**Hand-over note: companion robot for care homes**

I visited a specialist maker of care equipment that sells through dealers. Its care homes are short of staff. They want a companion robot that drives to a resident, turns and tilts its screen face, talks, and brings medicines behind a hatch.

- 150 a year. Build cost under €5,000, with tools spread over three years.
- About 1,200 mm tall, standing within 550 × 550 mm, at most 40 kg.
- Turns round within a 700 mm circle beside a bed.
- Drives at 1 m/s, on 1:12 ramps and over bevelled thresholds up to 12 mm. Must stop before stairs, on mopped floors too.
- Runs 8 hours at a mean 50 W, on 24 V.
- Docks on their existing charger: two sprung contacts, 122 and 165 mm above the floor. It may arrive 25 mm off centre.
- Carries 1 kg of medicines.
- Faces people 40° to either side, and at 1 m both a seated resident (eyes at 1,150 mm) and a standing carer (1,550 mm).
- Residents lean on things: a level push of 45 N at the top, from any side, must not tip it.
- Somebody will force the head by hand. Allow 10 N m without damage.
- No finger traps at moving parts (ISO 13854).
- One palm stops it. A carer can then wheel it away, even with a flat battery.
- Quiet enough for bedrooms at night. Spilt drinks must run off outside.

The maker has a general workshop with assembly benches and a paint booth. Its suppliers cover castings, sheet metal, machining, mouldings, formed plastics, extrusions, printing, rubber, springs and electronics.

---

## What the rooms and residents ask

I budget 35 kg, or 343 N. A 1:12 ramp asks 343 / 12 = 29 N, and rolling about 7 N more. The hardest case is the push: 45 N × 1.2 m = 54 N m on a base that must stay inside 550 mm. For knocks I take 3 g.

## A small base that must not tip

| Choice | Taken | Rejected, and why |
|---|---|---|
| Driven wheels | Mid-length, with four castors: turns in a 550 mm circle | Axle 150 mm further forward: the tail sweeps 398 mm, a circle of about 800 |
| Wheel mounting | Sprung trailing arms | Rigid: front castors on a 12 mm strip lift the wheels 6.5 mm off the floor |
| Chassis | 10 mm steel, about 7.4 kg | Aluminium, 4.9 kg lighter: 295 N × 163 mm / 1,200 mm = 40 N, even if perfectly balanced |
| Body skin | Two formed halves | Injection moulding: tools for skins 773 mm tall, paid by only 450 robots |
| Head's forward weight | Balance springs | Motor alone: it would hold about 1.85 of its rated 1.9 N m, and the face could drop without power |

The castors stand as far out as the base band and its pods allow. With only 10 mm of trail, they still touch 158 mm ahead of the wheels and 168 mm behind when swung inward. The steel plate is whole behind and cut back to arms in front, which offsets the weight of face and hatch.

## Keeping grip, and seeing stairs in time

Each spring presses with 45 N at 222 mm from the pivot, and the axle is at 180 mm. That gives 56 N, plus 31 N of wheel unit: 87 N a wheel, half of the robot's weight together. The pivot is 91 mm high, so braking unloads a wheel by only 91/180, half of the braking force.

Hub motors need no gearbox, which suits quiet rooms. At their rated 2.5 N m they push with 2 × 2.5 / 0.0825 = 61 N, against 36 N needed. Their 3 N m brakes hold 73 N, against 29 N on the ramp.

On a mopped floor (friction 0.3) it slows at about 1.29 m/s². With 0.1 s to react it stops in 0.1 + 1/2.58 = 0.49 m. The front cliff sensors therefore look at the floor about 0.56 m ahead of the castors.

## A head that hands will force

Both axes use the same gearmotor and 3:1 gear pair, to save cost. The motor's 0.7 N m gives about 1.9 N m at the joint after losses.

- **Pan** needs about 0.2 N m: 0.06 kg m² brought to 60°/s in 0.3 s. A 45 N push at the top loads the upper bearing with 45 × 401/25 = 722 N, against its 2.9 kN.
- **Tilt** is balanced by two springs to about 0.05 N m (estimate). A felt washer with about 0.35 N m holds it without power.

Stiff gearing would pass a hand's 10 N m into the teeth. Each pinion therefore sits in a slip clutch set to 1.5–1.6 N m, or 4.5–4.8 at the joint, just over the 4 N m peak. The acetal gear then sees 151 N / (8 × 1.25 × 0.41) = 37 MPa, against a yield of about 65. If the hand goes on, a hard stop takes it: the 10 mm pan pin bears 217 N at 31 mm, 69 MPa. In tilt the spring rod meets the uprights' horns 52 mm out: 192 N, or 67 MPa if one horn takes it all. The steel pin and the aluminium horns both yield above about 240 MPa.

Encoders read the joints themselves, so a slip loses no position.

## Fingers and spills

Round guards about the tilt axis keep a constant gap of about 2.5 mm to the head. Under the chin the opening is wide instead, to stay 25 mm from the neck. The collar laps over the shells and has a 3 mm upstand round its opening, under the neck's flare, to lead spills there outside.

## Pieces and how they are made

| Pieces | Material | Process, and what it asks |
|---|---|---|
| Body shells, base band | ABS | Formed and routed; the shells have 2.7° draft and bonded screw tabs |
| Face bezel, rear head shell, arm panels, neck covers, chest pod, hatch, bin | ABS | Injection moulded; 2.5–3 mm walls, draft; one tool makes both neck covers |
| Castor pods, collar, guards, hatch frame, charge block, ears | PA12 | Powder printed; no tools for shapes that follow curved skins |
| Chassis, deck, battery tray, brackets | Steel | Laser cut, some bent |
| Scanner shelf, board tray, head carrier and cheeks | Aluminium 5052 | Laser cut, some bent |
| Swing arms, uprights, yoke base | Aluminium 6061; yoke base 7075 | Milled |
| Pan shaft, tilt hubs, spacers | Aluminium | Turned |
| Neck gears, pinions | Acetal, steel | Hobbed |
| Charge contacts | Brass | Sawn and tapped |

Wheels, castors, gearmotors, bearings, battery, display, scanner, computers, sensors and the hatch lock are bought.

## Power, stopping and cables

A 24 V, 20 Ah pack holds 480 Wh. The red chest button drops the drive relays, and springs then apply the wheel brakes. A release button at the back lifts the brakes straight from the battery. The computers' converters cut out at 22 V to leave charge for that.

Six cables pass through the pan shaft's 20 mm bore. The four that go on to the head have a slack loop at the tilt axis.

## Building and opening it

Assembly runs upward from the chassis: castors, drive units, battery, scanner, deck, posts and boards. The pan drive and yoke are built on a bench. The open frame is tested before the shells go on. For service, eight seam screws free the front shell.

## Check against the brief

| Target | Verdict |
|---|---|
| About 1,200 mm tall, 550 × 550 | Met: 1,194 mm at rest, 1,211 with the face fully up; 492 wide, 487 long |
| 40 kg | Met: about 35 kg (estimate) |
| 700 mm circle | Met: 550 mm |
| 1 m/s, 1:12 ramp | Met on the level and uphill: 116 rpm; 61 N against 36 N. **Missed** downhill: the controller holds it to 0.6 m/s there, to stop in time. The maker must say whether that will do; if not, the cliff sensors must see a stair more than 1.2 m ahead |
| 12 mm thresholds | To be tested: the wheels rise 13 mm and drop 11. It won't cross square sills |
| Stop before stairs | To be tested. A mopped ramp would take about 1.2 m, so the controller holds it to 0.6 m/s down every ramp: 0.06 + 0.36/0.94 = 0.44 m |
| 8 h at 50 W | To be tested: 9.6 h nominal, less the reserve. 8 h takes 400 Wh plus that reserve, so an aged pack must be replaced once it holds less |
| Dock | Met: contacts at 122 and 165 mm, reaching 31 mm to either side |
| 1 kg of medicines | To be tested. Magnets alone would let a resident take another's tablets. An electric bolt therefore locks the bin, and only a carer's code on the screen draws it. A pull of 150 N at the hatch's finger notch puts 150 × 175/91 = 288 N on the bolt and 19 MPa on the bin's wall, against a yield of about 40. With a flat battery the bin stays locked until the robot is charged |
| Facing people | Met: 45° to either side; 2° to 32° up, against about 6° and 25° needed |
| 45 N push | **Missed.** As a rigid body it just holds 45 N; leaning on its wheel springs it holds about 35 N sideways (estimate). The castors must move out, in a larger base band: at least 54 N m / 343 N = 157 mm from the centre of gravity on every side, even swung inward, plus what the lean takes. The cliff sensors must look as much further out, or the rear ones will see a stair too late |
| 10 N m on the head | To be tested; the sums above hold |
| Finger traps | **Missed** at the slot behind the head: about 10 mm to the neck with the face fully up. The rear head shell must be cut back until 25 mm stay free, with its two lower screws moved out and the tilt gears still covered. The hatch shuts by hand to a 1.2 mm gap; its force on a finger has yet to be worked out |
| Stop and wheel away | **Missed** with a fully flat battery: once the pack's protection board cuts off, the release button is dead. The brakes need a hand lever or a separate release battery. The rest is to be tested |
| Quiet, spills | **Missed** at the six vent slots: they lie open where the back slopes outward, and can let drink in. They need hoods. The rest is to be tested |
| €5,000 | Not costed: pieces, tools and assembly must be priced before release. Formed shells, the shared neck drive and the single neck-cover tool serve it |

It has no bumper and relies on its sensors. It needs a touch-sensing one round the base band, proud of the shells but clear of the charger, that cuts the drives; as the robot may still run on for up to 0.49 m, how soft it must be and how slowly to pass people have to be tested. It is no walking aid, and its label says so.

## Not yet safe among residents

None of the six changes asked for above (castors further out in a larger base band, cliff sensors that look further out, the rear head shell cut back, the bumper, a brake release for a dead pack, the vent hoods) is in the model that follows. All six hold up its release, as does the maker's answer on downhill speed.

design.py (build123d, millimetres) builds the pieces and their assembly, and ends with product, the parts list, where each made piece names the folder of its shop programs. Part 1 of 5:

FILE: design.py
"""Elderly care companion robot: two driven wheels, a head that pans and tilts, and a medicine hatch. It faces -x; its left side is -y."""

import math
from bisect import bisect
from functools import cache
from itertools import accumulate

from build123d import *


SIDES = (-1, 1)  # left, right
FRONT, REAR = -1, 1
ON = (Align.CENTER, Align.CENTER, Align.MIN)
UNDER = (Align.CENTER, Align.CENTER, Align.MAX)
PITCH = {2: 0.4, 3: 0.5, 4: 0.7, 5: 0.8, 6: 1}  # ISO coarse threads
CLEAR = {2: 2.4, 3: 3.4, 4: 4.5, 5: 5.5, 6: 6.6}  # ISO 273 medium holes
CLINCH = {3: (4.2, 6.3, 1.5), 4: (5.4, 7.9, 2)}  # self-clinching nuts and standoffs: hole, body, height
TAPPING_CLEAR = 3.9  # for 3.5 mm tapping screws
SINK = 2.24  # head of an ISO 10642 screw, in diameters
GLUE = 0.15  # bond line
PRESS, RING_PRESS = 0.02, 0.01  # interference of pins, and of the bearings' rings
PRINT_WALL, WALL, THIN_WALL = 2.5, 3, 2.5  # of printed and of moulded pieces
TAPER, SHUT_OFF = 0.6, 4  # least draft in the moulds, and where cavity and core shut on each other
CORNER_R = 1.5  # inside corners of moulded walls

# Body: z, front, back, half width, and how full the front and rear sections are
BODY = [(56, -236, 239, 243, 2.4, 2.9), (180, -239, 238, 246, 2.4, 2.9), (320, -233, 227, 240, 2.4, 2.9), (470, -219, 206, 220, 2.35, 2.9),
        (600, -201, 180, 197, 2.3, 2.85), (720, -180, 151, 172, 2.2, 2.8), (802, -163, 130, 154, 2.2, 2.8), (832, -151, 122, 146, 2.2, 2.8),
        (858, -120, 115, 132, 2.2, 2.8), (876, -94, 110, 120, 2.2, 2.8)]
SEAM_X, SEAM_GAP, DRAFT = -64, 1, 2.7
HEM_Z, SHOULDER_Z = 85, 858
SHELL_WALL = 3.3
NECKLINE = {FRONT: (834, 290), REAR: (838, 325)}  # lowest point and radius of the scoop under the collar
SLIT_Z, SLIT_H, SLIT_W = 136, 30, 440
VENT_Z, VENT_PITCH, VENTS, VENT_W, VENT_H = 768, 10, 6, 96, 3
SEAM_SCREWS = [(185, REAR), (363, REAR), (630, FRONT), (772, REAR)]  # height, and the shell that the screw passes
SEAM_SCREW_X = 10
TAB_W, TAB_H, TAB_T, TAB_RIB = 34, 30, 9, 2
LOW_SCREW, HIGH_SCREW = (103, 98), (54, 809)  # x, z of the rear shell's screws
BOSS_D, BOSS_T, BRACKET_W, BRACKET_T = 16, 8, 16, 2
LOW_FOOT, HIGH_FOOT = 16, 38  # from a bracket's leg to the screw in its foot
RANGER_Z, RANGER_D, RANGER_HOLE, RANGER_BODY = 663, 8, 8.2, 12

# Arm panels: z, front edge, rear edge, height above the shell
ARM = [(471, -36, -20, 0.8), (478, -58, 2, 8), (490, -75, 20, 17), (506, -84, 31, 24), (535, -86, 37, 24), (630, -68, 37, 22), (770, -48, 35, 17),
       (808, -45, 28, 14), (828, -35, 15, 9), (840, -17, -3, 1)]
ARM_SCREWS, ARM_BOSS, ARM_PILOT = [(8, 545), (0, 660), (-7, 770)], 6.4, 2.45
ARM_EYE = (-27, 499)
STRIP_X, STRIP_Z, STRIP_L, STRIP_W, PANE_T = -25, 566, 98, 11, 2

# Chest
POD = [(-131, 839), (-192, 807), (-236, 728), (-200, 688), (-150, 685)]  # side outline
POD_W, POD_FOOT_W, CHEST_SLOPE = 36, 76, 11
POD_PANES = [(1, 0.45, 56), (2, 0.54, 34)]  # edge of the outline, place along it, length
POD_PANE_W, POD_PANE_SUNK = 15, 1
POD_WINDOW = (22, 84, 748)  # width, height and z of the opening behind the pod
STOP_Z, BOWL_D = 639, 60
BOWL_FLOOR_X = -173  # the latched button still stands 6 above the rim, for a palm to strike and fingers to twist (ISO 13850)
PANEL_HOLE, PANEL_T = 22.3, 3  # IEC 60947-5-1 hole for 22 mm buttons
SONAR_X, SONAR_Z, SONAR_RECESS, SONAR_EYE, SONAR_PITCH, SONAR_PROUD = -227, 332, (62, 33), 16, 26, 3
SONAR_BODY, SONAR_FLANGE = (46, 22, 8), 6

# Medicine hatch
HATCH_Z, HATCH_TOP_W, HATCH_LOW_W, HATCH_T, HATCH_GAP = (412, 598), 293, 257, 3, 1.2  # the gap allows for the formed shell, which is thickest here
NOTCH_Z, NOTCH_TOP_W, NOTCH_LOW_W = 560, 112, 86
PULL_W, PULL_TOP, PULL_LAP = 82, 588, 6
PULL_LIP, PULL_FLOOR_X = 15, -188  # the fingers hook 15 down behind the notch's edge, in 18 of room
DOORWAY, DOORWAY_R, FRAME_LIP, FRAME_T, LINTEL_X = (209, 173, 508), 8, 2, 9, -180  # width, height, z
BIN_W, BIN_FLOOR, BIN_DEEP, BIN_LEAN, BIN_FALL, BIN_EAR, BIN_EAR_BACK = 196, 446, 130, 16, 11, 4, 59
BIN_R = 7  # its four upright corners
BIN_REACH = 205  # from the hinge to the top of the rear wall, which shuts the doorway behind the open bin
PEG_Y, PEG_Z, PEG_D = 60, 500, 3
HINGE, HATCH_OPENS, EAR_LEAN, HINGE_R = (-185, 385), 30, 15, 8
CATCH_X, CATCH_Y, CATCH_Z, CATCH_LUG, MAGNET_D, MAGNET_T = -193, 72, 578, (4.5, 14, 24), 5, 2  # two pairs of magnets open at about 12 N
# The lock's bolt springs out by 10, through the frame's cheek and the bin's left side. While the hatch is open it slides on that side.
LOCK_X, LOCK_Z, LOCK, LOCK_FLANGE, LOCK_BOLTS, LOCK_BOLT, LOCK_HOLE, LOCK_CHEEK = -172, 475, (28, 16, 26), (44, 2), 36, 6, 7.5, 8

# Back
OVAL_Z, OVAL_W, OVAL_H, OVAL_R, OVAL_RIM, OVAL_DEEP = 508, 224, 128, 54, 10, 11
BUTTON_X, BUTTON_PITCH, BUTTON_Z, BUTTON_DEEP = 191, 50, 514, 32
DOCK_Z, DOCK_W, DOCK_H, DOCK_X, DOCK_RIM = 157, 84, 100, 243, 6
CONTACT_Z, CONTACT, CONTACT_SCREW_Y, DOCK_RIB = (122, 165), (10, 62, 8), 20, 4
STUD_L, STUD_HOLE = 8, 7  # a brass stud takes each contact's lead, so that no plastic lies in the joint
DOCK_EYE_Z, DOCK_EYE = 191, (12, 24, 10)
LOW_RANGER_Y, LOW_RANGER_TOE, LOW_RANGER_SUNK = 26, 20, 1.5  # these two look out for feet and sticks behind it

# Base band
BAND_Z, BAND_INSET, BAND_WALL, BAND_R = (32, 88), (14, 4.5), 3, 7
BAND_POSTS = [(x, s * y) for x, y in ((-105, 50), (175, 45)) for s in SIDES]
CASTOR_POD_AT, CASTOR_POD = (-150, -158), [(53, 24), (57, 40), (56, 56), (51, 72), (44, 84)]  # radius, z
CASTOR_ROOM, CASTOR_ROOM_Z = 32, 56

# Castors: x, y, and the turn of the plate. They stand as far out as the band and its pods allow, and have a short trail:
# swung inward, they still touch the floor 158 ahead of the wheels and 168 behind.
CASTORS = [(x, s * y, s * turn) for x, y, turn in ((-168, 155, -32), (178, 103, 45)) for s in SIDES]
CASTOR_D, CASTOR_W, CASTOR_H, CASTOR_TRAIL, CASTOR_PLATE, CASTOR_BOLTS, CASTOR_CROWN = 40, 20, 65, 10, 38, 28, 15

# Chassis and drive
CHASSIS_T = 10  # heavy behind, and in front only arms for the castors and the shelf: this offsets the weight of the face and the hatch
CHASSIS_Z = CASTOR_H + CHASSIS_T
CHASSIS = [(-20, 42), (-155, 46), (-211, 30), (-211, 46), (-155, 63), (-110, 60), (-110, 102), (-160, 118), (-201, 118), (-201, 135), (-188, 161), (-169, 187),
           (-50, 94), (27, 94), (27, 153), (87, 153), (87, 209), (150, 182), (176, 158), (203, 122), (217, 70)]  # the waist leaves room for the hub motor's leads when its wheel drops
WHEEL_D, WHEEL_W, TRACK, AXLE_D, AXLE_FLAT = 165, 45, 360, 16, 6.5
WHEEL_ROOM = (156, 54)
SWING_Y, SWING_W, SWING_L, PIVOT_Z = 133, 30, 180, 91  # long and low: braking lifts a wheel by only half of the braking force
SWING_TOP, SWING_WAIST, SWING_TAIL, SWING_END = 9, -5, 3, 238
AXLE_DROP = PIVOT_Z - WHEEL_D / 2
CLAMP_L, CLAMP_T, CLAMP_GAP, CLAMP_BOLTS = 44, 4, 0.5, (30, 16)
PIVOT_D, BUSH_D, FORK_T, FORK_L, FORK_TOP, FORK_BOLTS = 10, 12, 3, 32, 10, 20
FORK_W = SWING_W + 2.8
FORK_DOWEL_D, FORK_DOWEL_R, FORK_DOWEL_TURN = 3, 14, 35  # two spring pins on a diagonal keep each fork, and with it the wheel, straight
# Each spring presses with 45 N, and with 31 when its wheel has dropped. The wheel bears 87 N at rest, and the castors half of the weight:
# they stay down at the rated torque and in a stop with locked wheels.
SPRING_X, SPRING_D, SPRING_WIRE, SPRING_L, SPRING_FREE, SPRING_COILS, SPRING_SEAT = 42, 26, 2, 62, 104, 11, 2
SPRING_Z = PIVOT_Z + SWING_TOP - SPRING_SEAT
SLEEVE_D, SLEEVE_WALL, SLEEVE_L, BUFFER_D, BUFFER_T, CAP_FLOOR = 10, 2, 45, 20, 5, 10
CAP_L = SPRING_Z + SPRING_L - CHASSIS_Z - SLEEVE_L
SWING_DOWN, SWING_UP = 3.45, 4.2  # the wheel drops 11 and rises 13: it still drives while the castors climb a bevelled threshold of 13
BATTERY, BATTERY_X, STRAP_X, STRAP_W, STRAP_T, STRAP_Y, PAD_T = (200, 132, 90), 100, 95, 30, 1.5, 80, 3
BATTERY_PLUG = (BATTERY_X + 86, 36)  # in the open, behind the deck
EARTH_HOLE = (190, 80)
# The front cliff sensors look through the slit at the floor 560 ahead of the castors and outside the tyres, and the lower depth camera 835 ahead.
# From 1 m/s, with 0.1 s to react, it stops in 355 on a dry floor and in 490 on a mopped one (friction 0.3).
# Down every ramp the controller holds it to 0.6 m/s: on a mopped one of 1:12 it stops in 445.
# The rear ones look straight down, 40 behind the rear castors; it reverses at 0.2 m/s and stops in 35 at most.
CLIFF, CLIFF_BOLTS, CLIFF_WINDOW = (24, 10, 7), 18, 8
FRONT_CLIFF, CLIFF_DIP, CLIFF_TOE, CLIFF_HOLDER, CLIFF_FOOT = (-200, 150, 128), 13.5, 12, (26, 27), 20
REAR_CLIFF, CLIFF_TURN = (208, 60), 90
SHELF_POSTS, SHELF_POST_L, SHELF_X, SHELF_TOP, SHELF_T = [(x, s * y) for x, y in ((-152, 55), (-203, 40)) for s in SIDES], 30, -135, 154, 2
SHELF_Z = CHASSIS_Z + SHELF_POST_L
SCANNER_X, SCANNER_BOLTS, SCANNER_LEAD = -184, 43, (0, 126)
HOOD_BOLTS = [(SHELF_X + 14, y) for y in (-150, 0, 150)]

# Frame
POST, POST_X, POST_Y = 20, 65, 80
POSTS = [(a * POST_X, s * POST_Y) for a in (FRONT, REAR) for s in SIDES]
DECK_Z, DECK_T, DECK_X, DECK_W, SPACER_D = 190, 2, (-186, 150), 260, 12
DECK_SPACERS = [(x, s * y) for x, y in ((-100, 92), (95, 108)) for s in SIDES]
GROMMET_HOLE = 20
DECK_GROMMETS, DECK_PLAY = [(0, -102), (0, 102), (-69, 0)], 1
DRIVER_X, DRIVER_BOLTS, COMPUTER_BOLTS = -132, (70, 140), (70, 128)
TRAY_X, TRAY_T, TRAY_Z, TRAY_BOLT_Z = POST_X + POST / 2, 2, (215, 805), (235, 510, 785)
TRAY_WINDOWS, TRAY_WINDOW = (530, 655), (110, 100)
TRAY_GROMMETS = [(-28, 354), (28, 354)]
FAN, FAN_T, FAN_BOLTS = 60, 15, 50
BOARD_T, BOARD_POST_L, BOARD_EDGE = 1.6, 10, 5
POWER_BOARD, POWER_Z, MOTION_BOARD, MOTION_Z = (140, 124), 282, (140, 96), 418
POWER_PLUGS = {"battery": (BATTERY_PLUG[1], -38), "charge": (54, -38), "wheels": (-60, -34), "left brake": (-62, -4), "right brake": (62, -4), "computer": (-28, 38),
               "link": (0, 45), "power button": (-38, 56), "stop": (-22, 56), "head": (20, 56), "reset": (37, 56), "release": (51, 56)}
MOTION_PLUGS = {"left pan limit": (-54, 40), "upper tilt limit": (-43, 40), "lower tilt limit": (-32, 40), "tilt encoder": (-21, 40), "fan": (-10, 40),
                "range": (10, 40), "pan encoder": (21, 40), "right pan limit": (32, 40), "tilt motor": (43, 40), "pan motor": (54, 40), "link": (0, -26), "hatch lock": (-27, 0),
                "left rear cliff": (-54, -40), "left range": (-43, -40), "left cliff": (-32, -40), "wheel bus": (-21, -40), "dock": (-10, -40),
                "sonar": (10, -40), "computer bus": (21, -40), "right cliff": (32, -40), "right range": (43, -40), "right rear cliff": (54, -40)}
BOARD_X = TRAY_X + TRAY_T + BOARD_POST_L

# Neck drive
PLATE_Z, PLATE_T, PLATE = 818, 6, (150, 186)
PLATE_TOP = PLATE_Z + PLATE_T
MODULE, GEAR_TEETH, PINION_TEETH, BACKLASH, GEAR_W, GEAR_BORE, GEAR_BOLT_R = 1.25, 51, 17, 0.2, 8, 33, 22
CENTRES = MODULE * (GEAR_TEETH + PINION_TEETH) / 2
NECK_RATIO = GEAR_TEETH / PINION_TEETH
PINION_CHAMFER = 1  # leads its teeth into the gear's
# A slip clutch on each motor's shaft: the pinion is free on its hub, and a disc spring clamps it between two dry bronze linings.
# The nut is set on the bench for 1.5 to 1.6 N m, just over the motor's peak, and locked: a hand that forces the head only turns the pinion on its hub.
CLUTCH_OUT, CLUTCH_D, CLUTCH_FLANGE, CLUTCH_SEAT, CLUTCH_L = 8.5, 18, 5, 10.5, 21
CLUTCH_SPIGOT, CLUTCH_SPIGOT_L, CLUTCH_PITCH, CLUTCH_THREAD, CLUTCH_FLATS = 10, 8, 1, 6, 8.5  # M10 x 1
LINING_D, LINING_BORE, LINING_T, PRESSURE_D, PRESSURE_T, PRESSURE_PLAY = 17, 11, 0.5, 22, 1.5, 0.2
DISC_D, DISC_BORE, DISC_T, DISC_FREE, DISC_FITTED = 20, 10.2, 0.8, 1.35, 1.07  # DIN 2093 B 20; fitted, it presses with 550 N
CLUTCH_NUT_AF, CLUTCH_NUT_T = 14, 3
MOTOR_D, MOTOR_OFF, MOTOR_RING, MOTOR_SHAFT, MOTOR_FLAT, MOTOR_BOSS, MOTOR_GRIP = 37, 7, 31, 6, 2.5, 12, 5.5
MOTOR_BOLTS = [(MOTOR_OFF + MOTOR_RING / 2 * math.cos(math.radians(a)), MOTOR_RING / 2 * math.sin(math.radians(a))) for a in (0, 120, 240)]
PAN_BEARING, PAN_BORE, PAN_SPAN = (30, 42, 7), 20, 18  # 6806
HOUSING_D, HOUSING_FLANGE, HOUSING_RIM, HOUSING_BOLT_R, HOUSING_LIP, RETAINER_T, END_PLAY = 50, 64, 3, 28.5, 39.5, 2, 0.1
BEARING_TOP = PLATE_TOP + HOUSING_RIM
BEARING_LOW = BEARING_TOP - 2 * PAN_BEARING[2] - PAN_SPAN
SPACER_BORE, SPACER_NOSE, CLIP_WASHER_T = 30.1, 33.5, 4  # the washer brings the circlip out below the housing, where pliers can spread it
CLIP_Z = BEARING_LOW - CLIP_WASHER_T
FLANGE_Z, FLANGE_D, FLANGE_T, SPIGOT_D, YOKE_BOLT_R = 840, 52, 12, 26, 20
YOKE_Z, YOKE_T = FLANGE_Z + FLANGE_T, 8
PAN_RANGE, PAN_STOP_R, PAN_STOP_D, OVERRUN = 45, 46, 10, 3  # the hard stops lie OVERRUN degrees past the ranges
READER, READER_BOLTS, READER_POST_L, PAN_RING_D, TILT_RING_D, RING_W = (24, 10, 7), 18, 18, 64, 26, 5
RING_UP = 1.5  # from a reader's foot to its ring
SWITCH, SWITCH_BOLTS, SWITCH_GAP = (20, 10, 8), 10, 0.8  # a thin pin is sensed at only half of the switch's range
SWITCH_LEAD = 7  # a limit switch senses its pin so many degrees before they are in line
SWITCH_PAST = SWITCH_LEAD + 1
COLLAR_POSTS = [(-70, 0), (52, -45), (52, 45), (0, -85), (0, 85)]
PLATE_LEADS = [(-20, -62), (-20, 62)]

# Tilt joint
TILT_Z, TILT_UP, TILT_DOWN = 980, 20, 10
TILT_BEARING = (8, 22, 7)  # 608
UPRIGHT_Y, UPRIGHT_T, UPRIGHT_W, UPRIGHT_R, UPRIGHT_BOLTS, UPRIGHT_DOWELS = 22, 8, 40, 27, 28, 10
CHEEK_Y, CHEEK_T, CHEEK_R, CHEEK_FRONT, CHEEK_BOLTS = 44, 3, 27, (26, 80), [(62, 35), (62, 70)]
CHEEK_CHIN = [(-62, 20), (-62, 0), (-48, -32)]  # this much of a cheek swings inside the front guard; the rest passes over it
TUBE_D, TILT_PIN_R, TILT_PIN_D = 12, 21, 4
# The two springs give 1 N m with the head up and 1.85 with it down, as much as its weight asks.
COIL_D, COIL_WIRE, COILS, COIL_PITCH, COIL_LEGS, COIL_PRELOAD, COIL_Y = 16, 2.2, 5, 2.6, (64, 58), 56, (-4.5, 12.7)
ANCHOR_D, ANCHOR_PLAY = 8, 0.1
ANCHOR = (COIL_D / 2 + COIL_WIRE / 2 + ANCHOR_D / 2, -48)
ROD_D, ROD_SPIGOT = 10, 2.5
ROD = (-50, COIL_D / 2 + COIL_WIRE / 2 + ROD_D / 2)
HORN_ROOT, HORN_R, HORN_W = 38, 58, 5.5  # the uprights' horns, between which the spring rod stops
NECK_SCREW_Z = 941

# Collar and neck cover: radius, z
COLLAR_Z, COLLAR_R, COLLAR_HOLE_R = 863, 91, 62
COLLAR_LAP, COLLAR_GAP, COLLAR_UPSTAND = 1, 0.8, 3  # it sheds what is spilt over the shells' edge
NECK = [(90, 864.5), (79, 873), (69.5, 885.5), (61, 900), (54, 916), (50.5, 934), (50, 950), (50, 972)]
NECK_TOP, TONGUE_W, NECK_SEAM = 948, 56, 0.5
NECK_NOSE = 0.3  # the flare ends in this radius, which the melt fills
KNUCKLE_R, KNUCKLE_W, KNUCKLE_ROUND = 61, 120, 32  # round about the tilt axis, so that its gap to the head never closes
KNUCKLE_UP, GUARD_R = 30, 36  # inside the head it reaches up so many degrees, and a disc at each end covers the gear
FRONT_GUARD_R, FRONT_GUARD_UP, GUARD_GAP = 80, 13, 2.5  # the front guard closes round the spring rod and the horns

# Head, in its own frame: x back from the face, z up along the face
FACE, LEAN = (-116, 1053), 12
# x, half width, bottom, top, fullness; the halves meet at their widest
HEAD_SEAM, SEAM_ROW = 26, (189, -147, 138, 3.3)
HEAD_FRONT = [(0, 162, -110, 100, 4.6), (1, 171, -122, 110, 4.2), (5, 180, -134, 122, 3.7), (15, 186, -143, 133, 3.4), (HEAD_SEAM, *SEAM_ROW), (34, 190, -148, 139, 3.3)]
HEAD_BACK = [(14, 189.5, -147.5, 138.5, 3.3), (HEAD_SEAM, *SEAM_ROW), (45, 188, -146, 137, 3.2), (85, 180, -142.5, 133.5, 3), (125, 159, -129, 120, 2.8),
             (158, 125, -101, 101, 2.6), (181, 84, -66, 73, 2.4), (193, 42, -24, 42, 2.2), (196, 12, 2, 21, 2)]
CREST_W, CREST_H, NAPE_SEAM, LIP = 124, 9, (160, 1.4), 3
BROW_Z, BROW_X, BROW_TAPER, CAMERA_Z, CAMERA_PANE, CAMERA, CAMERA_SUNK = (96, 147), -3, 6, 122, (52, 24), (14, 44, 16), 1.5
SCREEN, DISPLAY, DISPLAY_X = (298, 170), (8, 306, 180), 4  # 13.3 inch, 16:9
THROAT_W, THROAT_Z, THROAT_R = 145, -27, 41  # the neck's opening, at the seam
# Under the head the opening is wider, so that its edges stay 25 from the neck's flare (ISO 13854, fingers)
UNDERCUT_W, UNDERCUT_END, UNDERCUT_R, UNDERCUT_TAPER = 192, 165, 45, 3
LINER_ROOF, LINER_WALL, LINER_PLAY, LINER_BOSS, LINER_SCREWS = -80, 2, 0.5, (7, 11), [(s * 91, z) for z in (-103, -82) for s in SIDES]
EAR_AT, EAR_TURN, EAR_D, EAR_SUNK, EAR_H, EAR_BUTTON = (84, 180, -4.5), 17, 96, 8, 18, 20
HEAD_SCREWS = [(s * y, z) for y, z in ((103, 100), (76, -63)) for s in SIDES]
HEAD_POST_L, WELL_D = 80, 6.4
CARRIER_X, CARRIER_T, CARRIER = 18, 2, (280, 222)
DISPLAY_PAD_T = 8  # squeezed to 6
BEZEL_SCREWS = [(s * 122, z) for z in (-103, 100) for s in SIDES]
HEAD_BOARD, HEAD_BOARD_Z = (120, 64), 72
MIC_X, MIC, MIC_PORT = 15, (10, 70, 3), 1.5
SPEAKER_D, SPEAKER_X, SPEAKER_HOLE = 40, 13.5, 22

HEAD_AT = Pos(FACE[0], 0, FACE[1]) * Rot(0, LEAN, 0)
SEAT_AT = Pos(0, 0, TILT_Z) * Rot(0, LEAN, 0)
PIVOT_IN_HEAD = (HEAD_AT.inverse() * SEAT_AT).position
CHEEK_X = CARRIER_X + CARRIER_T - PIVOT_IN_HEAD.X


# Curves and places

def blend(rows, x):
    """The row at x, on curves that pass through the given rows and never overshoot them."""
    k = min(max(bisect(rows, x, key=lambda r: r[0]) - 1, 0), len(rows) - 2)
    rate = lambda i: [(b - a) / (rows[i + 1][0] - rows[i][0]) for a, b in zip(rows[i], rows[i + 1])]
    slope = lambda i: rate(0) if i == 0 else rate(i - 1) if i == len(rows) - 1 else [2 * p * q / (p + q) if p * q > 0 else 0 for p, q in zip(rate(i - 1), rate(i))]
    h = rows[k + 1][0] - rows[k][0]
    t = (x - rows[k][0]) / h
    return [(1 + 2 * t) * (1 - t) ** 2 * a + t * (1 - t) ** 2 * h * p + t * t * (3 - 2 * t) * b + t * t * (t - 1) * h * q
            for a, b, p, q in zip(rows[k], rows[k + 1], slope(k), slope(k + 1))][1:]


def even(rows, count):
    """So many rows at even steps along the outline: a loft through uneven sections bulges."""
    run = [0, *accumulate(math.hypot(b[0] - a[0], max(abs(v - u) for u, v in zip(a[1:], b[1:]))) for a, b in zip(rows, rows[1:]))]
    table = [(s, *row) for s, row in zip(run, rows)]
    return [blend(table, run[-1] * k / (count - 1)) for k in range(count)]


def inner_rows(rows, count, ways):
    """The rows of the room inside a moulded wall; ways says for each size which way is out."""
    start, length = rows[0][0], rows[-1][0] - rows[0][0]

    def row(at):
        near = [(blend(rows, at + along), inset) for inset, along in (polar(WALL, a) for a in range(-90, 91, 3))]
        nearest = min(near, key=lambda n: ways[0] * n[0][0] - n[1])[0]
        return [at, *[way * min(way * r[k] - inset for r, inset in near) if way else nearest[k] for k, way in enumerate(ways)]]
    return [row(start + WALL + (x - start) * (1 - 2 * WALL / length)) for x, *_ in even(rows, count)]


def solve(gap, low, high):
    """Where gap changes its sign between low and high."""
    first = gap(low) > 0
    for _ in range(26):
        middle = (low + high) / 2
        low, high = (middle, high) if (gap(middle) > 0) == first else (low, middle)
    return middle


def squircle(angle, n):
    """A point of the unit superellipse: n = 2 is a circle, 6 nearly a square."""
    c, s = math.cos(angle), math.sin(angle)
    r = (abs(c) ** n + abs(s) ** n) ** (-1 / n)
    return r * c, r * s


def curve(points, closed=False):
    return Edge.make_spline([Vector(p) for p in points], periodic=closed, parameters=list(range(len(points) + closed)))


def ring(count):
    return [2 * math.pi * k / count for k in range(count)]


def polar(r, degrees):
    return r * math.cos(math.radians(degrees)), r * math.sin(math.radians(degrees))


def circle_of(r, count, start=0):
    return [polar(r, start + 360 * k / count) for k in range(count)]


def grid(dx, dy, x=0, y=0):
    return [(x + a * dx / 2, y + b * dy / 2) for a in SIDES for b in SIDES]


def facing(point, normal, x_dir=None):
    return Location(Plane(origin=point, x_dir=x_dir, z_dir=normal))


def forward(x):
    """A sketch plane across the robot that looks ahead."""
    return Plane((x, 0, 0), x_dir=(0, -1, 0), z_dir=(-1, 0, 0))


def above(points, z):
    return [Pos(x, y, z) for x, y in points]


def below(points, z):
    return [Pos(x, y, z) * Rot(180, 0, 0) for x, y in points]


def holes(places, d, depth):
    """Holes that start at these places and run down their z."""
    with Locations(*places):
        Cylinder(d / 2, depth, align=UNDER, mode=Mode.SUBTRACT)


def drafted(places, d, length, mode=Mode.ADD):
    """Bosses and wells that start at these places and widen up their z."""
    with Locations(*places):
        Cone(d / 2, d / 2 + length * math.tan(math.radians(TAPER)), length, align=ON, mode=mode)


def moulding(outside, core):
    """What is left of a solid outside shape when the core has hollowed it."""
    with BuildPart() as piece:
        add(outside)
        add(core, mode=Mode.SUBTRACT)
    return piece.part


def blind_threads(places, m, depth):
    holes(places, m, depth)
    holes(places, m - PITCH[m], depth + 4 * PITCH[m])


def turned(profile):
    """A round piece about z from its half section: radius, z."""
    with BuildPart() as piece:
        with BuildSketch(Plane.XZ):
            Polygon(*profile, align=None)
        revolve(axis=Axis.Z)
    return piece.part


def countersunk(places, m, depth):
    """Countersunk holes in a curved skin."""
    rim, r = SINK * m / 2 + 1.5, CLEAR[m] / 2
    with BuildPart(mode=Mode.PRIVATE) as cutter:
        with BuildSketch(Plane.XZ):
            with BuildLine():
                Spline((r, -depth), (r, 1.5 + r - rim))
                Spline((r, 1.5 + r - rim), (rim, 1.5))
                Polyline((rim, 1.5), (0, 1.5), (0, -depth), (r, -depth))
            make_face()
        revolve(axis=Axis.Z)
    with Locations(*places):
        add(cutter.part, mode=Mode.SUBTRACT)


def circles(points, d):
    with Locations(*points):
        Circle(d / 2, mode=Mode.SUBTRACT)


def largest(part):
    return max(part.solids(), key=lambda s: s.volume)


# The body's skin

@cache
def body_row(z):
    return blend(BODY, z)


def skin_point(half, angle, z):
    """On the front or rear half; the angle runs from 0 at the right seam to pi at the left one."""
    front, back, width, *full = body_row(z)
    depth = abs((back if half == REAR else front) - SEAM_X)
    across, along = squircle(angle, full[half == REAR])
    return Vector(SEAM_X + half * depth * along, (width - math.tan(math.radians(DRAFT)) * depth * along) * across, z)


def skin_normal(half, angle, z):
    round_it = skin_point(half, angle + 0.001, z) - skin_point(half, angle - 0.001, z)
    return (skin_point(half, angle, z + 0.1) - skin_point(half, angle, z - 0.1)).cross(round_it).normalized() * half


def skin(half, angle, z, lift=0):
    """The point at height z that lies so far outside the skin."""
    start = z
    for _ in range(3):
        point = skin_point(half, angle, start) + skin_normal(half, angle, start) * lift
        start += z - point.Z
    return Vector(point.X, point.Y, z)


@cache
def hull(half, lift=0):
    """One half of the body as a solid, so much larger than its skin."""
    past = 0.01 if lift >= 0 else 0.02
    sections = []
    for z, *_ in even(BODY, 52):
        points = [skin(half, -past + (math.pi + 2 * past) * k / 24, z, lift) for k in range(25)]
        sections.append(Wire([curve(points), Edge.make_line(points[-1], points[0])]))
    return Solid.make_loft(sections)


def shifted(half, by):
    """The bonding face of that half, moved outward along x."""
    return Pos(half * by, 0, 0) * hull(half, GLUE)


def on_flank(x, z, side):
    """A place on the rear shell's side, its z pointing out and its x lying level."""
    angle = solve(lambda a: skin_point(REAR, a, z).X - x, 0, math.pi / 2)
    angle = angle if side > 0 else math.pi - angle
    normal = skin_normal(REAR, angle, z)
    return facing(skin_point(REAR, angle, z), normal, Vector(0, 0, 1).cross(normal))


def on_seam(z, side):
    """A place on the inside of the seam, its z pointing out."""
    normal = Vector(0, side, (body_row(z - 1)[2] - body_row(z + 1)[2]) / 2).normalized()
    return facing((SEAM_X, side * body_row(z)[2], z), normal, (1, 0, 0)) * Pos(0, 0, -SHELL_WALL)


def seam_fall(x):
    return abs(x) * math.tan(math.radians(DRAFT))


TABS = [on_seam(z, s) for z, _ in SEAM_SCREWS for s in SIDES]
TAB_HALVES = [half for _, half in SEAM_SCREWS for s in SIDES]
SEAM_HEADS = [tab * Pos(half * SEAM_SCREW_X, 0, SHELL_WALL - seam_fall(SEAM_SCREW_X) - 0.3) for tab, half in zip(TABS, TAB_HALVES)]
SHELL_HEADS = [on_flank(*at, s) for at in (LOW_SCREW, HIGH_SCREW) for s in SIDES]
BRACKET_LEGS = [p * Pos(0, 0, -SHELL_WALL - GLUE - BOSS_T) for p in SHELL_HEADS]
ARM_WAYS = {s: Plane(on_flank(*ARM_SCREWS[1], s)).z_dir for s in SIDES}  # an arm leaves its mould, and takes its screws, this way
ARM_HEADS = [facing(on_flank(*at, s).position - ARM_WAYS[s] * (SHELL_WALL + 0.03), -ARM_WAYS[s]) for s in SIDES for at in ARM_SCREWS]
RANGER_AT = facing(skin_point(REAR, math.pi / 2, RANGER_Z), skin_normal(REAR, math.pi / 2, RANGER_Z), (0, 1, 0))


def bracket_place(leg):
    """At the hole in a shell bracket's leg: x level and outward, z up."""
    out = Plane(leg).z_dir
    return facing(leg.position, (0, 0, 1), (out.X, out.Y, 0))


BRACKETS = [bracket_place(leg) for leg in BRACKET_LEGS]
BRACKET_FEET = [tuple((p * Pos(-reach, 0, 0)).position)[:2] for p, reach in zip(BRACKETS, (LOW_FOOT, LOW_FOOT, HIGH_FOOT, HIGH_FOOT))]


# Body shells and what sits on them

def shell_openings(half):
    """What the router cuts out of a shell, seen along x."""
    low, radius = NECKLINE[half]
    with BuildSketch() as cuts:
        with Locations((0, low + radius)):
            Circle(radius)
        if half == FRONT:
            with Locations((0, SLIT_Z)):
                RectangleRounded(SLIT_W, SLIT_H, 7)
            with Locations((0, DOORWAY[2])):
                RectangleRounded(*DOORWAY[:2], DOORWAY_R)
            with Locations((0, STOP_Z)):
                Circle(BOWL_D / 2 - 2.5)
            with Locations((0, SONAR_Z)):
                SlotOverall(*[size + 2 * PRINT_WALL for size in SONAR_RECESS])
            with Locations((0, POD_WINDOW[2])):
                RectangleRounded(*POD_WINDOW[:2], 8)
        else:
            with Locations((0, OVAL_Z)):
                RectangleRounded(OVAL_W - 2 * OVAL_RIM + 6, OVAL_H - 2 * OVAL_RIM + 6, OVAL_R - OVAL_RIM + 3)
            with Locations((0, DOCK_Z)):
                RectangleRounded(DOCK_W - 2 * DOCK_RIM + 1, DOCK_H - 2 * DOCK_RIM + 1, 8)
            with Locations((0, VENT_Z)), GridLocations(0, VENT_PITCH, 1, VENTS):
                SlotOverall(VENT_W, VENT_H)
    return cuts.sketch


def shell_screws(half):
    return [p for p, through in zip(SEAM_HEADS, TAB_HALVES) if through == half] + (SHELL_HEADS if half == REAR else [])


def body_shell(half):
    with BuildPart() as shell:
        add(hull(half))
        with Locations((SEAM_X + half * (SEAM_GAP / 2 + 200), 0, HEM_Z)):
            Box(400, 600, SHOULDER_Z - HEM_Z, align=ON, mode=Mode.INTERSECT)
        add(hull(half, -SHELL_WALL), mode=Mode.SUBTRACT)
        extrude(Plane.YZ * shell_openings(half), 300, both=True, mode=Mode.SUBTRACT)
        countersunk(shell_screws(half), 4, 6)
        if half == REAR:
            holes([p * Pos(0, 0, 1) for p in ARM_HEADS], TAPPING_CLEAR, 6)
            holes([RANGER_AT * Pos(0, 0, 1)], RANGER_HOLE, 6)
    return shell.part


def make_front_shell():
    return body_shell(FRONT)


def make_rear_shell():
    return body_shell(REAR)


def make_seam_tab():
    """Screwed to one shell, then bonded into the other with the two held together; its rib lies between their edges."""
    end = TAB_W / 2
    with BuildPart() as tab:
        with BuildSketch(Plane.XZ):
            Polygon((-end, -TAB_T), (end, -TAB_T), (end, -seam_fall(end) - 0.2), (0, -0.12), (-7, -seam_fall(7) - 0.3), (-end, -seam_fall(end) - 1.5), align=None)
        extrude(amount=TAB_H / 2, both=True)
        fillet(tab.edges().filter_by(Axis.Z), 3)
        with Locations((0, 0, -1)):
            Box(SEAM_GAP - 0.1, TAB_H - 8, TAB_RIB + 1, align=ON)
        holes(above([(-SEAM_SCREW_X, 0), (SEAM_SCREW_X, 0)], 0), 5, TAB_T)
    return tab.part


def washer(outside, bore, thickness):
    with BuildPart() as disc:
        Cylinder(outside / 2, thickness, align=ON)
        Hole(bore / 2)
    return disc.part


def make_shell_boss():
    return washer(BOSS_D, CLEAR[4], BOSS_T)


def bent(points, t, r, width):
    """Sheet bent about y: the points are the corners of its middle line in x and z."""
    with BuildPart() as sheet:
        with BuildSketch(Plane.XZ):
            with BuildLine() as middle:
                FilletPolyline(*points, radius=r + t / 2)
            trace(middle.line, line_width=t)
        extrude(amount=width / 2, both=True)
    return sheet.part


def shell_bracket(leg, foot_z, reach):
    local = bracket_place(leg).inverse() * leg
    out, rise = Plane(local).z_dir, foot_z + BRACKET_T / 2 - leg.position.Z
    middle, along = out * (-BRACKET_T / 2), Vector(-out.Z, 0, out.X)
    corner, tip = middle + along * ((rise - middle.Z) / along.Z), middle - along * math.copysign(8, rise)
    with BuildPart() as bracket:
        add(bent([(-reach - 7, rise), (corner.X, rise), (tip.X, tip.Z)], BRACKET_T, BRACKET_T, BRACKET_W))
        holes([local], CLINCH[4][0], BRACKET_T)
        holes([Pos(-reach, 0, rise + BRACKET_T / 2)], CLEAR[5], BRACKET_T)
    return bracket.part


def make_low_bracket():
    return shell_bracket(BRACKET_LEGS[0], CHASSIS_Z, LOW_FOOT)


def make_high_bracket():
    return shell_bracket(BRACKET_LEGS[2], PLATE_TOP, HIGH_FOOT)


def flank_y(x, z):
    """Half width under the arm; ahead of the seam it stays straight, so that the front shell slides in."""
    return skin_point(REAR, solve(lambda a: skin_point(REAR, a, z).X - max(x, SEAM_X), -0.01, 1.5), z).Y + 0.2


def arm_body(rows):
    sections, sunk = [], 2
    for z, x0, x1, height in rows:
        middle, half = (x0 + x1) / 2, (x1 - x0) / 2
        crown = [(middle + half * c * (1 - 0.14 * s), (height + sunk) * s - sunk) for c, s in (squircle(math.pi * k / 16, 4.5) for k in range(17))]
        foot = [(x0 + (x1 - x0) * k / 10, -sunk) for k in range(11)]
        sections.append(Wire([curve([(x, -flank_y(x, z) - h, z) for x, h in line]) for line in (crown, foot)]))
    return Solid.make_loft(sections)


def flank():
    """The body behind the left arm."""
    lines = [[Vector(x, -flank_y(x, z), z) for x in range(-114, 77, 10)] for z, *_ in even(BODY, 52)[22:]]
    return Solid.make_loft([Wire([curve(line), *Wire.make_polygon([line[-1], *[(p.X, -50, p.Z) for p in (line[-1], line[0])], line[0]], close=False).edges()]) for line in lines])


def strip_place(side):
    low, high = (Vector(STRIP_X, side * (flank_y(STRIP_X, z) + blend(ARM, z)[2]), z) for z in (STRIP_Z - STRIP_L / 2, STRIP_Z + STRIP_L / 2))
    return facing((low + high) / 2, (high - low).cross(Vector(side, 0, 0)), high - low) * Pos(0, 0, -PANE_T)


@cache
def arm_outside():
    with BuildPart() as arm:
        add(arm_body(even(ARM, 44)))
        with BuildSketch(Plane(strip_place(-1))):
            SlotOverall(STRIP_L + 0.5, STRIP_W + 0.5)
        extrude(amount=8, mode=Mode.SUBTRACT)
        holes([facing(on_flank(*ARM_EYE, -1).position + ARM_WAYS[-1] * 30, ARM_WAYS[-1])], 4, 16)
    return arm.part


@cache
def arm_core():
    """The hollow behind the panel, with three screw bosses."""
    seats = [p * Rot(180, 0, 0) for p in ARM_HEADS[:len(ARM_SCREWS)]]
    with BuildPart() as core:
        add(arm_body(inner_rows(ARM, 44, (-1, 1, 1))))
        drafted(seats, ARM_BOSS, 40, Mode.SUBTRACT)
        with BuildSketch(Plane(strip_place(-1)).offset(-THIN_WALL)):
            SlotOverall(STRIP_L + 5, STRIP_W + 5)
        extrude(amount=8, taper=-10, mode=Mode.SUBTRACT)
        add(flank())
        for seat, (_, z) in zip(seats, ARM_SCREWS):
            depth = SHELL_WALL + blend(ARM, z)[2] - WALL - 1
            drafted([seat * Pos(0, 0, depth) * Rot(180, 0, 0)], ARM_PILOT, depth)
    return core.part


@cache
def make_left_arm():
    return moulding(arm_outside(), arm_core())


def make_right_arm():
    return mirror(make_left_arm(), Plane.XZ)


def pane(length, width, radius=None):
    with BuildPart() as glass:
        with BuildSketch():
            RectangleRounded(length, width, radius) if radius else SlotOverall(length, width)
        extrude(amount=PANE_T)
    return glass.part


def make_arm_strip():
    return pane(STRIP_L, STRIP_W)


def pod_pane_place(edge, share):
    a, b = (Vector(x, 0, z) for x, z in POD[edge:edge + 2])
    return facing(a + (b - a) * share, Vector(0, 1, 0).cross(b - a), b - a) * Pos(0, 0, -POD_PANE_SUNK)


POD_PANE_AT = [pod_pane_place(edge, share) for edge, share, _ in POD_PANES]
POD_CAMERA = (24, 11, 8)
POD_CAMERA_AT = [p * Pos(0, 0, POD_PANE_SUNK - THIN_WALL - POD_CAMERA[2]) for p in POD_PANE_AT]


def make_upper_chest_window():
    return pane(POD_PANES[0][2], POD_PANE_W, 2)


def make_lower_chest_window():
    return pane(POD_PANES[1][2], POD_PANE_W, 2)


def pod_body(inset):
    chest = Plane(skin_point(FRONT, math.pi / 2, POD_WINDOW[2]), x_dir=(0, 1, 0), z_dir=Vector(polar(1, 90 - CHEST_SLOPE)[0], 0, polar(1, 90 - CHEST_SLOPE)[1]))
    with BuildPart() as pod:
        with BuildSketch(Plane.XZ) as side:
            Polygon(*POD, align=None)
            fillet(side.vertices().sort_by(Axis.X)[:3], 7)
            if inset:
                offset(amount=-inset)
        extrude(amount=POD_FOOT_W, both=True)
        with BuildSketch(chest):  # the ridge flares into the chest
            with BuildLine():
                Polyline((0, 70), (POD_W / 2 - 1, 70), (POD_W / 2 + 1, 20))
                RadiusArc((POD_W / 2 + 1, 20), (POD_FOOT_W / 2, -1.5), -24)
                Polyline((POD_FOOT_W / 2, -1.5), (POD_FOOT_W / 2 + 0.6, -40), (0, -40))
                mirror(about=Plane.YZ)
            make_face()
            if inset:
                offset(amount=-inset)
        extrude(amount=120, both=True, mode=Mode.INTERSECT)
    return pod.part


@cache
def pod_outside():
    """Seats and openings of the windows are bevelled, so that they leave the mould."""
    with BuildPart() as pod:
        add(pod_body(0))
        for place, (*_, length) in zip(POD_PANE_AT, POD_PANES):
            for depth, size in ((0, (length + 0.2, POD_PANE_W + 0.2)), (THIN_WALL, (POD_CAMERA[0] - 9, POD_CAMERA[1] - 7))):
                with BuildSketch(Plane(place).offset(-depth)):
                    RectangleRounded(*size, 1.5)
                extrude(amount=THIN_WALL + 0.5, taper=-45, mode=Mode.SUBTRACT)
    return pod.part


@cache
def pod_core():
    with BuildPart() as core:
        add(pod_body(THIN_WALL))
        back = core.faces().sort_by(Axis.X)[-1]
        fillet(core.edges().filter_by(Axis.Y, reverse=True) - back.edges(), CORNER_R)
        add(hull(FRONT, GLUE))
    return core.part


def make_chest_pod():
    return moulding(pod_outside(), pod_core())


STOP_AT = facing((BOWL_FLOOR_X, 0, STOP_Z), (-1, 0, 0), (0, 1, 0))


def make_button_bowl():
    with BuildPart() as bowl:
        with Locations(STOP_AT):
            Cylinder(BOWL_D / 2 + 1, 60, align=ON)
        add(hull(FRONT, GLUE), mode=Mode.SUBTRACT)
        with Locations(STOP_AT * Pos(0, 0, -PANEL_T)):
            Cylinder(BOWL_D / 2 - 3, 60, align=ON)
        add(shifted(FRONT, 1.5), mode=Mode.INTERSECT)
        with Locations(STOP_AT):
            Cone(BOWL_D / 2 - 9, BOWL_D / 2 - 4.5, 32, align=ON, mode=Mode.SUBTRACT)
        holes([STOP_AT], PANEL_HOLE, PANEL_T)
    return bowl.part


SONAR_AT = facing((SONAR_X, 0, SONAR_Z), (-1, 0, 0), (0, 1, 0))
SONAR_EYES = [(s * SONAR_PITCH / 2, 0) for s in SIDES]


def make_sonar_cup():
    """The recess in the belly. Its rim lies flush in the shell, and its flange is bonded behind it."""
    with BuildPart() as cup:
        for margin, lift in ((PRINT_WALL + SONAR_FLANGE, -SHELL_WALL - GLUE), (PRINT_WALL - 0.2, 0)):
            with BuildSketch(Plane(SONAR_AT).offset(-PRINT_WALL)):
                SlotOverall(*[size + 2 * margin for size in SONAR_RECESS])
            extrude(amount=20)
            add(hull(FRONT, lift), mode=Mode.INTERSECT)
        with BuildSketch(Plane(SONAR_AT)):
            SlotOverall(*SONAR_RECESS)
        extrude(amount=20, mode=Mode.SUBTRACT)
        holes([SONAR_AT * p for p in above(SONAR_EYES, 0)], SONAR_EYE + 0.4, PRINT_WALL)
    return cup.part


CATCHES = [facing((CATCH_X, s * CATCH_Y, CATCH_Z), (1, 0, 0)) for s in SIDES]
HINGE_AT = Pos(HINGE[0], 0, HINGE[1])
LOCK_AT = facing((LOCK_X, FRAME_LIP - DOORWAY[0] / 2 - LOCK_CHEEK, LOCK_Z), (0, -1, 0), (0, 0, 1))  # on the cheek's outside, its x pointing up
PEGS = [facing((skin_point(FRONT, solve(lambda a: skin_point(FRONT, a, PEG_Z).Y - PEG_Y, 0, math.pi / 2), PEG_Z).X - 2, s * PEG_Y, PEG_Z), (-1, 0, 0)) for s in SIDES]

def pull_cup(wall):
    """The finger room behind the notch, so much larger all round."""
    low = NOTCH_Z - PULL_LIP
    with BuildPart() as cup:
        with BuildSketch(forward(PULL_FLOOR_X + wall)):
            with Locations((0, (low + PULL_TOP) / 2)):
                RectangleRounded(PULL_W + 2 * wall, PULL_TOP - low + 2 * wall, 7 + wall)
        extrude(amount=40)
    return cup.part


def make_hatch_pull():
    """Bonded behind the hatch: the floor of the notch, and the cup for the fingers."""
    low, top = NOTCH_Z - PULL_LAP, PULL_TOP + PRINT_WALL
    with BuildPart() as pull:
        with BuildSketch(forward(-150)):
            with Locations((0, (low + top) / 2)):
                RectangleRounded(NOTCH_TOP_W + PULL_LAP, top - low, 2)
        extrude(amount=100)
        add(shifted(FRONT, -PRINT_WALL), mode=Mode.SUBTRACT)
        add(pull_cup(PRINT_WALL))
        add(shifted(FRONT, HATCH_GAP - GLUE), mode=Mode.INTERSECT)
        add(pull_cup(0), mode=Mode.SUBTRACT)
    return pull.part


@cache
def hatch_outside():
    low, top = HATCH_Z
    with BuildPart() as hatch:
        with BuildSketch(forward(-150)) as door:
            Polygon((-HATCH_LOW_W / 2, low), (HATCH_LOW_W / 2, low), (HATCH_TOP_W / 2, top), (-HATCH_TOP_W / 2, top), align=None)
            fillet(door.vertices().group_by(Axis.Y)[0], 52)
            fillet(door.vertices().group_by(Axis.Y)[-1], 14)
        extrude(amount=100, taper=TAPER)
        with BuildSketch(forward(-190)) as notch:
            Polygon((-NOTCH_LOW_W / 2, NOTCH_Z), (NOTCH_LOW_W / 2, NOTCH_Z), (NOTCH_TOP_W / 2, top + 1), (-NOTCH_TOP_W / 2, top + 1), align=None)
            fillet(notch.vertices().group_by(Axis.Y)[0], 12)
        extrude(amount=40, taper=-TAPER, mode=Mode.SUBTRACT)
        add(shifted(FRONT, HATCH_GAP + HATCH_T), mode=Mode.INTERSECT)
    return hatch.part


@cache
def hatch_core():
    """Behind the hatch: a hollow boss for each magnet, and two pegs for the bin."""
    with BuildPart() as core:
        add(shifted(FRONT, HATCH_GAP))
        with BuildPart(mode=Mode.PRIVATE) as bosses:
            drafted([p * Rot(180, 0, 0) for p in CATCHES], MAGNET_D + 3.5, 20)
            holes(CATCHES, MAGNET_D + 0.3, MAGNET_T)
            holes(CATCHES, MAGNET_D - 2, 20)
            drafted([p * Pos(0, 0, -5) for p in PEGS], PEG_D - 0.1, 10)
        add(bosses.part, mode=Mode.SUBTRACT)
    return core.part


def make_hatch():
    return moulding(hatch_outside(), hatch_core())


BIN_TOP = Pos((HINGE_AT * Rot(0, HATCH_OPENS, 0) * Pos(0, 0, BIN_REACH)).position)
BIN_AT, BIN_RIM = BIN_TOP * Rot(0, BIN_LEAN, 0), BIN_TOP * Rot(0, -BIN_FALL, 0)  # the way that it leaves the mould, and its rim, which falls to pass under the pull
HINGE_Y, HINGE_HOLE, PEG_HOLE = BIN_W / 2 - 1.6, 5.4, PEG_D + 0.3
HINGE_EYES = [HINGE_AT * facing((0, s * HINGE_Y, 0), (0, s, 0)) for s in SIDES]


def bin_body(wall):
    with BuildPart() as tub:
        with BuildSketch(Plane(BIN_AT * Rot(180, 0, 0)).offset(-1)):
            with Locations((-BIN_DEEP, 0)):
                RectangleRounded(2 * (BIN_DEEP - wall), BIN_W - 2 * wall, BIN_R - wall)
        extrude(amount=BIN_REACH + 20, taper=TAPER + 0.1 * bool(wall))
        add(shifted(FRONT, HATCH_GAP - GLUE - wall), mode=Mode.INTERSECT)
    return tub.part


def bin_tub(wall):
    """From the floor up, with its corners rounded so that the wall stays even."""
    with BuildPart() as tub:
        add(bin_body(wall))
        split(bisect_by=Plane.XY.offset(BIN_FLOOR + wall))
        front = tub.faces().sort_by(Axis.X)[0]
        fillet([front.edges().sort_by(Axis.Y)[end] for end in (0, -1)], BIN_R - wall)
        fillet(tub.faces().sort_by(Axis.Z)[0].edges(), CORNER_R + THIN_WALL - wall)
    return tub.part


@cache
def bin_outside():
    """Two ears carry its sides on down to the hinge pins."""
    lean, rise, between = math.radians(EAR_LEAN), BIN_FLOOR + CORNER_R + 2 * THIN_WALL - HINGE[1], HINGE_Y - BIN_EAR
    with BuildPart() as tub:
        with BuildSketch(Plane.XZ):
            with Locations(HINGE):
                Circle(HINGE_R)
                Polygon(polar(HINGE_R, 180 - EAR_LEAN), polar(HINGE_R, -40), (BIN_EAR_BACK, rise), (rise * math.tan(lean) - HINGE_R / math.cos(lean), rise), align=None)
        extrude(amount=BIN_W, both=True)
        with BuildSketch(Plane.YZ) as gap:
            Polygon((-between - 1, BIN_FLOOR - 90), (between + 1, BIN_FLOOR - 90), (between, BIN_FLOOR), (-between, BIN_FLOOR), align=None)
            fillet(gap.vertices().group_by(Axis.Y)[-1], CORNER_R)
        extrude(amount=-250, mode=Mode.SUBTRACT)
        add(bin_body(0), mode=Mode.INTERSECT)
        add(bin_tub(0))
    return tub.part


@cache
def bin_core():
    with BuildPart() as core:
        add(bin_tub(THIN_WALL))
        with Locations(BIN_RIM):
            Box(500, 400, 200, align=ON)
    return core.part


def make_medicine_bin():
    """Bonded to the hatch, on its two pegs."""
    with BuildPart() as tub:
        add(moulding(bin_outside(), bin_core()))
        holes(HINGE_EYES, HINGE_HOLE, BIN_EAR + 1)
        holes(PEGS, PEG_HOLE, 7)
        holes([LOCK_AT], LOCK_HOLE, 20)
    return tub.part


def doorway(inset):
    with BuildSketch(forward(-150)) as outline:
        with Locations((0, DOORWAY[2])):
            RectangleRounded(DOORWAY[0] - 2 * inset, DOORWAY[1] - 2 * inset, DOORWAY_R - inset)
    return outline.sketch


def make_hatch_frame():
    """Bonded round the doorway, with a lip that fits into it; it carries the hinge pins, the stops, the catch magnets, the lock and a lintel over the open bin."""
    width, height, z = DOORWAY
    top = z + height / 2 - FRAME_LIP
    with BuildPart(mode=Mode.PRIVATE) as room:
        extrude(doorway(0.2), 100)
        add(shifted(FRONT, -0.8), mode=Mode.INTERSECT)
        add(hull(FRONT, -SHELL_WALL - GLUE))
    with BuildPart() as frame:
        with BuildSketch(forward(-150)):
            with Locations((0, z - 21)):
                RectangleRounded(width + 25, height + 63, 20)
        extrude(amount=100)
        add(shifted(FRONT, -FRAME_T), mode=Mode.SUBTRACT)
        with Locations((LINTEL_X, 0, top)):
            Box(40, BIN_W - 6, 4, align=(Align.MAX, Align.CENTER, Align.MIN))
        extrude(doorway(FRAME_LIP), 100, mode=Mode.SUBTRACT)
        for side in SIDES:
            with Locations(HINGE_AT * Pos(-21, side * (HINGE_Y + 7), 0)):  # lug
                Box(60, 14, 20)
            with Locations(HINGE_AT * Rot(0, EAR_LEAN - HATCH_OPENS, 0) * Pos(-HINGE_R - 20, side * (HINGE_Y - 4), 20)):  # stop
                Box(40, 14, 18)
            with Locations((CATCH_X, side * CATCH_Y, top + 1)):
                Box(*CATCH_LUG, align=(Align.MIN, Align.CENTER, Align.MAX))
        with Locations((LOCK_X + 12, FRAME_LIP - width / 2, LOCK_Z)):  # the lock's cheek
            Box(60, LOCK_CHEEK, LOCK_FLANGE[0] + 4, align=(Align.MAX, Align.MAX, Align.CENTER))
        add(room.part, mode=Mode.INTERSECT)
        holes([p * Rot(180, 0, 0) for p in CATCHES], MAGNET_D + 0.3, MAGNET_T)
        holes([p * Pos(0, 0, 14) for p in HINGE_EYES], 4.95, 14)
        holes([LOCK_AT], LOCK_BOLT + 0.4, LOCK_CHEEK)
        holes(pair(LOCK_AT, LOCK_BOLTS), 2.2, LOCK_CHEEK)
    return frame.part


BUTTONS = [facing((BUTTON_X, k * BUTTON_PITCH, BUTTON_Z), (1, 0, 0), (0, 1, 0)) for k in (-1, 0, 1)]  # power, reset, brake release


def oval(inset):
    with BuildSketch(Plane.YZ.offset(120)) as outline:
        with Locations((0, OVAL_Z)):
            RectangleRounded(OVAL_W - 2 * inset, OVAL_H - 2 * inset, OVAL_R - inset)
    return outline.sketch


def make_rear_oval():
    with BuildPart(mode=Mode.PRIVATE) as recess:
        extrude(oval(OVAL_RIM), 120)
        add(shifted(REAR, -OVAL_DEEP), mode=Mode.SUBTRACT)
    with BuildPart() as insert:
        extrude(oval(0), 120)
        add(hull(REAR, GLUE), mode=Mode.SUBTRACT)
        extrude(oval(OVAL_RIM - PRINT_WALL), 120)
        add(shifted(REAR, PRINT_WALL), mode=Mode.INTERSECT)
        add(shifted(REAR, -OVAL_DEEP - PRINT_WALL), mode=Mode.SUBTRACT)
        add(recess.part, mode=Mode.SUBTRACT)
        with Locations(*BUTTONS):  # flat seats for the three buttons, with room behind for a box spanner
            Cylinder(21, 8, align=UNDER)
        holes([p * Pos(0, 0, 10) for p in BUTTONS], 30, 10)
        holes([p * Pos(0, 0, -PANEL_T) for p in BUTTONS], 37, 20)
        holes(BUTTONS, PANEL_HOLE, PANEL_T)
    return insert.part


CONTACTS = [Pos(DOCK_X, 0, z) for z in CONTACT_Z]
DOCK_BACK_X = DOCK_X - CONTACT[0] / 2 - 4
CONTACT_HEADS = [facing((DOCK_BACK_X, s * CONTACT_SCREW_Y, z), (-1, 0, 0)) for z in CONTACT_Z for s in SIDES]
STUDS = [facing((DOCK_X - CONTACT[0] / 2, 0, z), (-1, 0, 0), (0, 1, 0)) for z in CONTACT_Z]
LOW_RANGERS = [facing((DOCK_X - LOW_RANGER_SUNK, s * LOW_RANGER_Y, DOCK_EYE_Z), (*polar(1, s * LOW_RANGER_TOE), 0), (0, 0, 1)) for s in SIDES]


def make_charge_block():
    with BuildPart() as block:
        with BuildSketch(Plane.YZ.offset(DOCK_X)):
            with Locations((0, DOCK_Z)):
                RectangleRounded(DOCK_W, DOCK_H, 12)
        extrude(amount=-20)
        fillet(block.faces().sort_by(Axis.X)[-1].edges(), 2)
        add(hull(REAR, GLUE), mode=Mode.SUBTRACT)
        with BuildSketch(Plane.YZ.offset(DOCK_BACK_X)):
            with Locations((0, DOCK_Z)):
                RectangleRounded(DOCK_W - 2 * DOCK_RIM, DOCK_H - 2 * DOCK_RIM, 7.5)
        extrude(amount=DOCK_X - DOCK_BACK_X - 1)
        with Locations(*CONTACTS):
            Box(CONTACT[0], CONTACT[1] + 0.8, CONTACT[2] + 0.6, mode=Mode.SUBTRACT)
        with Locations((DOCK_X, 0, sum(CONTACT_Z) / 2)):  # a rib between two creepage grooves
            Box(2 * DOCK_RIB, *CONTACT[1:])
            with Locations(*[(0, 0, s * 9) for s in SIDES]):
                Box(5, CONTACT[1], 18 - CONTACT[2], mode=Mode.SUBTRACT)
        with Locations((DOCK_X, 0, DOCK_EYE_Z)):
            Box(30, DOCK_EYE[1] + 0.3, DOCK_EYE[2] + 0.3, mode=Mode.SUBTRACT)
        holes(CONTACT_HEADS, CLEAR[3], 5)
        holes([p * Pos(0, 0, 5) for p in STUDS], STUD_HOLE, 6)
        holes([p * Pos(0, 0, 5) for p in LOW_RANGERS], RANGER_HOLE, 15)
        holes([p * Pos(0, 0, -SHELL_WALL - GLUE) for p in LOW_RANGERS], RANGER_BODY + 0.4, 10)
    return block.part


CONTACT_SCREWS, CONTACT_THREAD = [facing((-CONTACT[0] / 2, k * CONTACT_SCREW_Y, 0), (-1, 0, 0)) for k in (-1, 0, 1)], 6.5


def make_charge_contact():
    with BuildPart() as contact:
        Box(*CONTACT)
        blind_threads(CONTACT_SCREWS, 3, CONTACT_THREAD)
    return contact.part


# Base band

def band_body(inset, low, top):
    sections = []
    for z in (low, top):
        lift = -inset - BAND_INSET[0] + (BAND_INSET[0] - BAND_INSET[1]) * (z - BAND_Z[0]) / (BAND_Z[1] - BAND_Z[0])
        points = [skin(half, math.pi * (k + 0.5) / 16, HEM_Z, lift) for half, steps in ((REAR, range(16)), (FRONT, range(15, -1, -1))) for k in steps]
        sections.append(Wire([Edge.make_spline([Vector(p.X, p.Y, z) for p in points[8:] + points[:8]], periodic=True)]))
    return Solid.make_loft(sections, ruled=True)


def band_tub(inset, top):
    tub = band_body(inset, BAND_Z[0] + inset, top)
    return tub.fillet(BAND_R - inset, tub.faces().sort_by(Axis.Z)[0].edges())


def band_openings():
    """For wheels, castors and cliff sensors."""
    with BuildSketch() as cuts:
        with Locations(*[c[:2] for c in CASTORS]):
            Circle(CASTOR_ROOM)
        with Locations(*[(0, s * TRACK / 2) for s in SIDES]):
            RectangleRounded(*WHEEL_ROOM, 8)
    with BuildSketch() as windows:
        with Locations(*REAR_CLIFF_AT):
            Circle(CLIFF_WINDOW + 3)
    return [*cuts.faces(), *windows.faces()]


def make_base_band():
    with BuildPart() as band:
        add(band_tub(0, BAND_Z[1]))
        add(band_tub(BAND_WALL, BAND_Z[1] + 2), mode=Mode.SUBTRACT)
        for opening in band_openings():
            extrude(opening, CASTOR_ROOM_Z, dir=(0, 0, 1), mode=Mode.SUBTRACT)
        holes(below(BAND_POSTS, BAND_Z[0]), 5, BAND_WALL)
    return band.part


@cache
def make_left_castor_pod():
    x, y = CASTOR_POD_AT
    inside = [(r - PRINT_WALL, z) for r, z in CASTOR_POD]
    with BuildPart() as pod:
        with BuildSketch(Plane.XZ.offset(-y)):
            with BuildLine():
                Spline(*[(x + r, z) for r, z in CASTOR_POD])
                Spline(*[(x + r, z) for r, z in inside])
                for end in (0, -1):
                    Line((x + CASTOR_POD[end][0], CASTOR_POD[end][1]), (x + inside[end][0], inside[end][1]))
            make_face()
        revolve(axis=Axis((x, y, 0), (0, 0, 1)))
        add(band_body(-GLUE, 15, BAND_Z[1]), mode=Mode.SUBTRACT)
    return largest(pod.part)


def make_right_castor_pod():
    return mirror(make_left_castor_pod(), Plane.XZ)


# Chassis and drive units

CASTOR_AT = [Pos(x, y, CASTOR_H) * Rot(0, 0, turn) for x, y, turn in CASTORS]
CASTOR_FORKS = [Pos(x, y, CASTOR_H) * Rot(0, 0, 180) for x, y, _ in CASTORS]  # trailing, as when it drives ahead
CASTOR_HEADS = [at * p for at in CASTOR_AT for p in below(grid(CASTOR_BOLTS, CASTOR_BOLTS), -2)]
SWINGS = [Pos(-SWING_L, s * SWING_Y, PIVOT_Z) for s in SIDES]
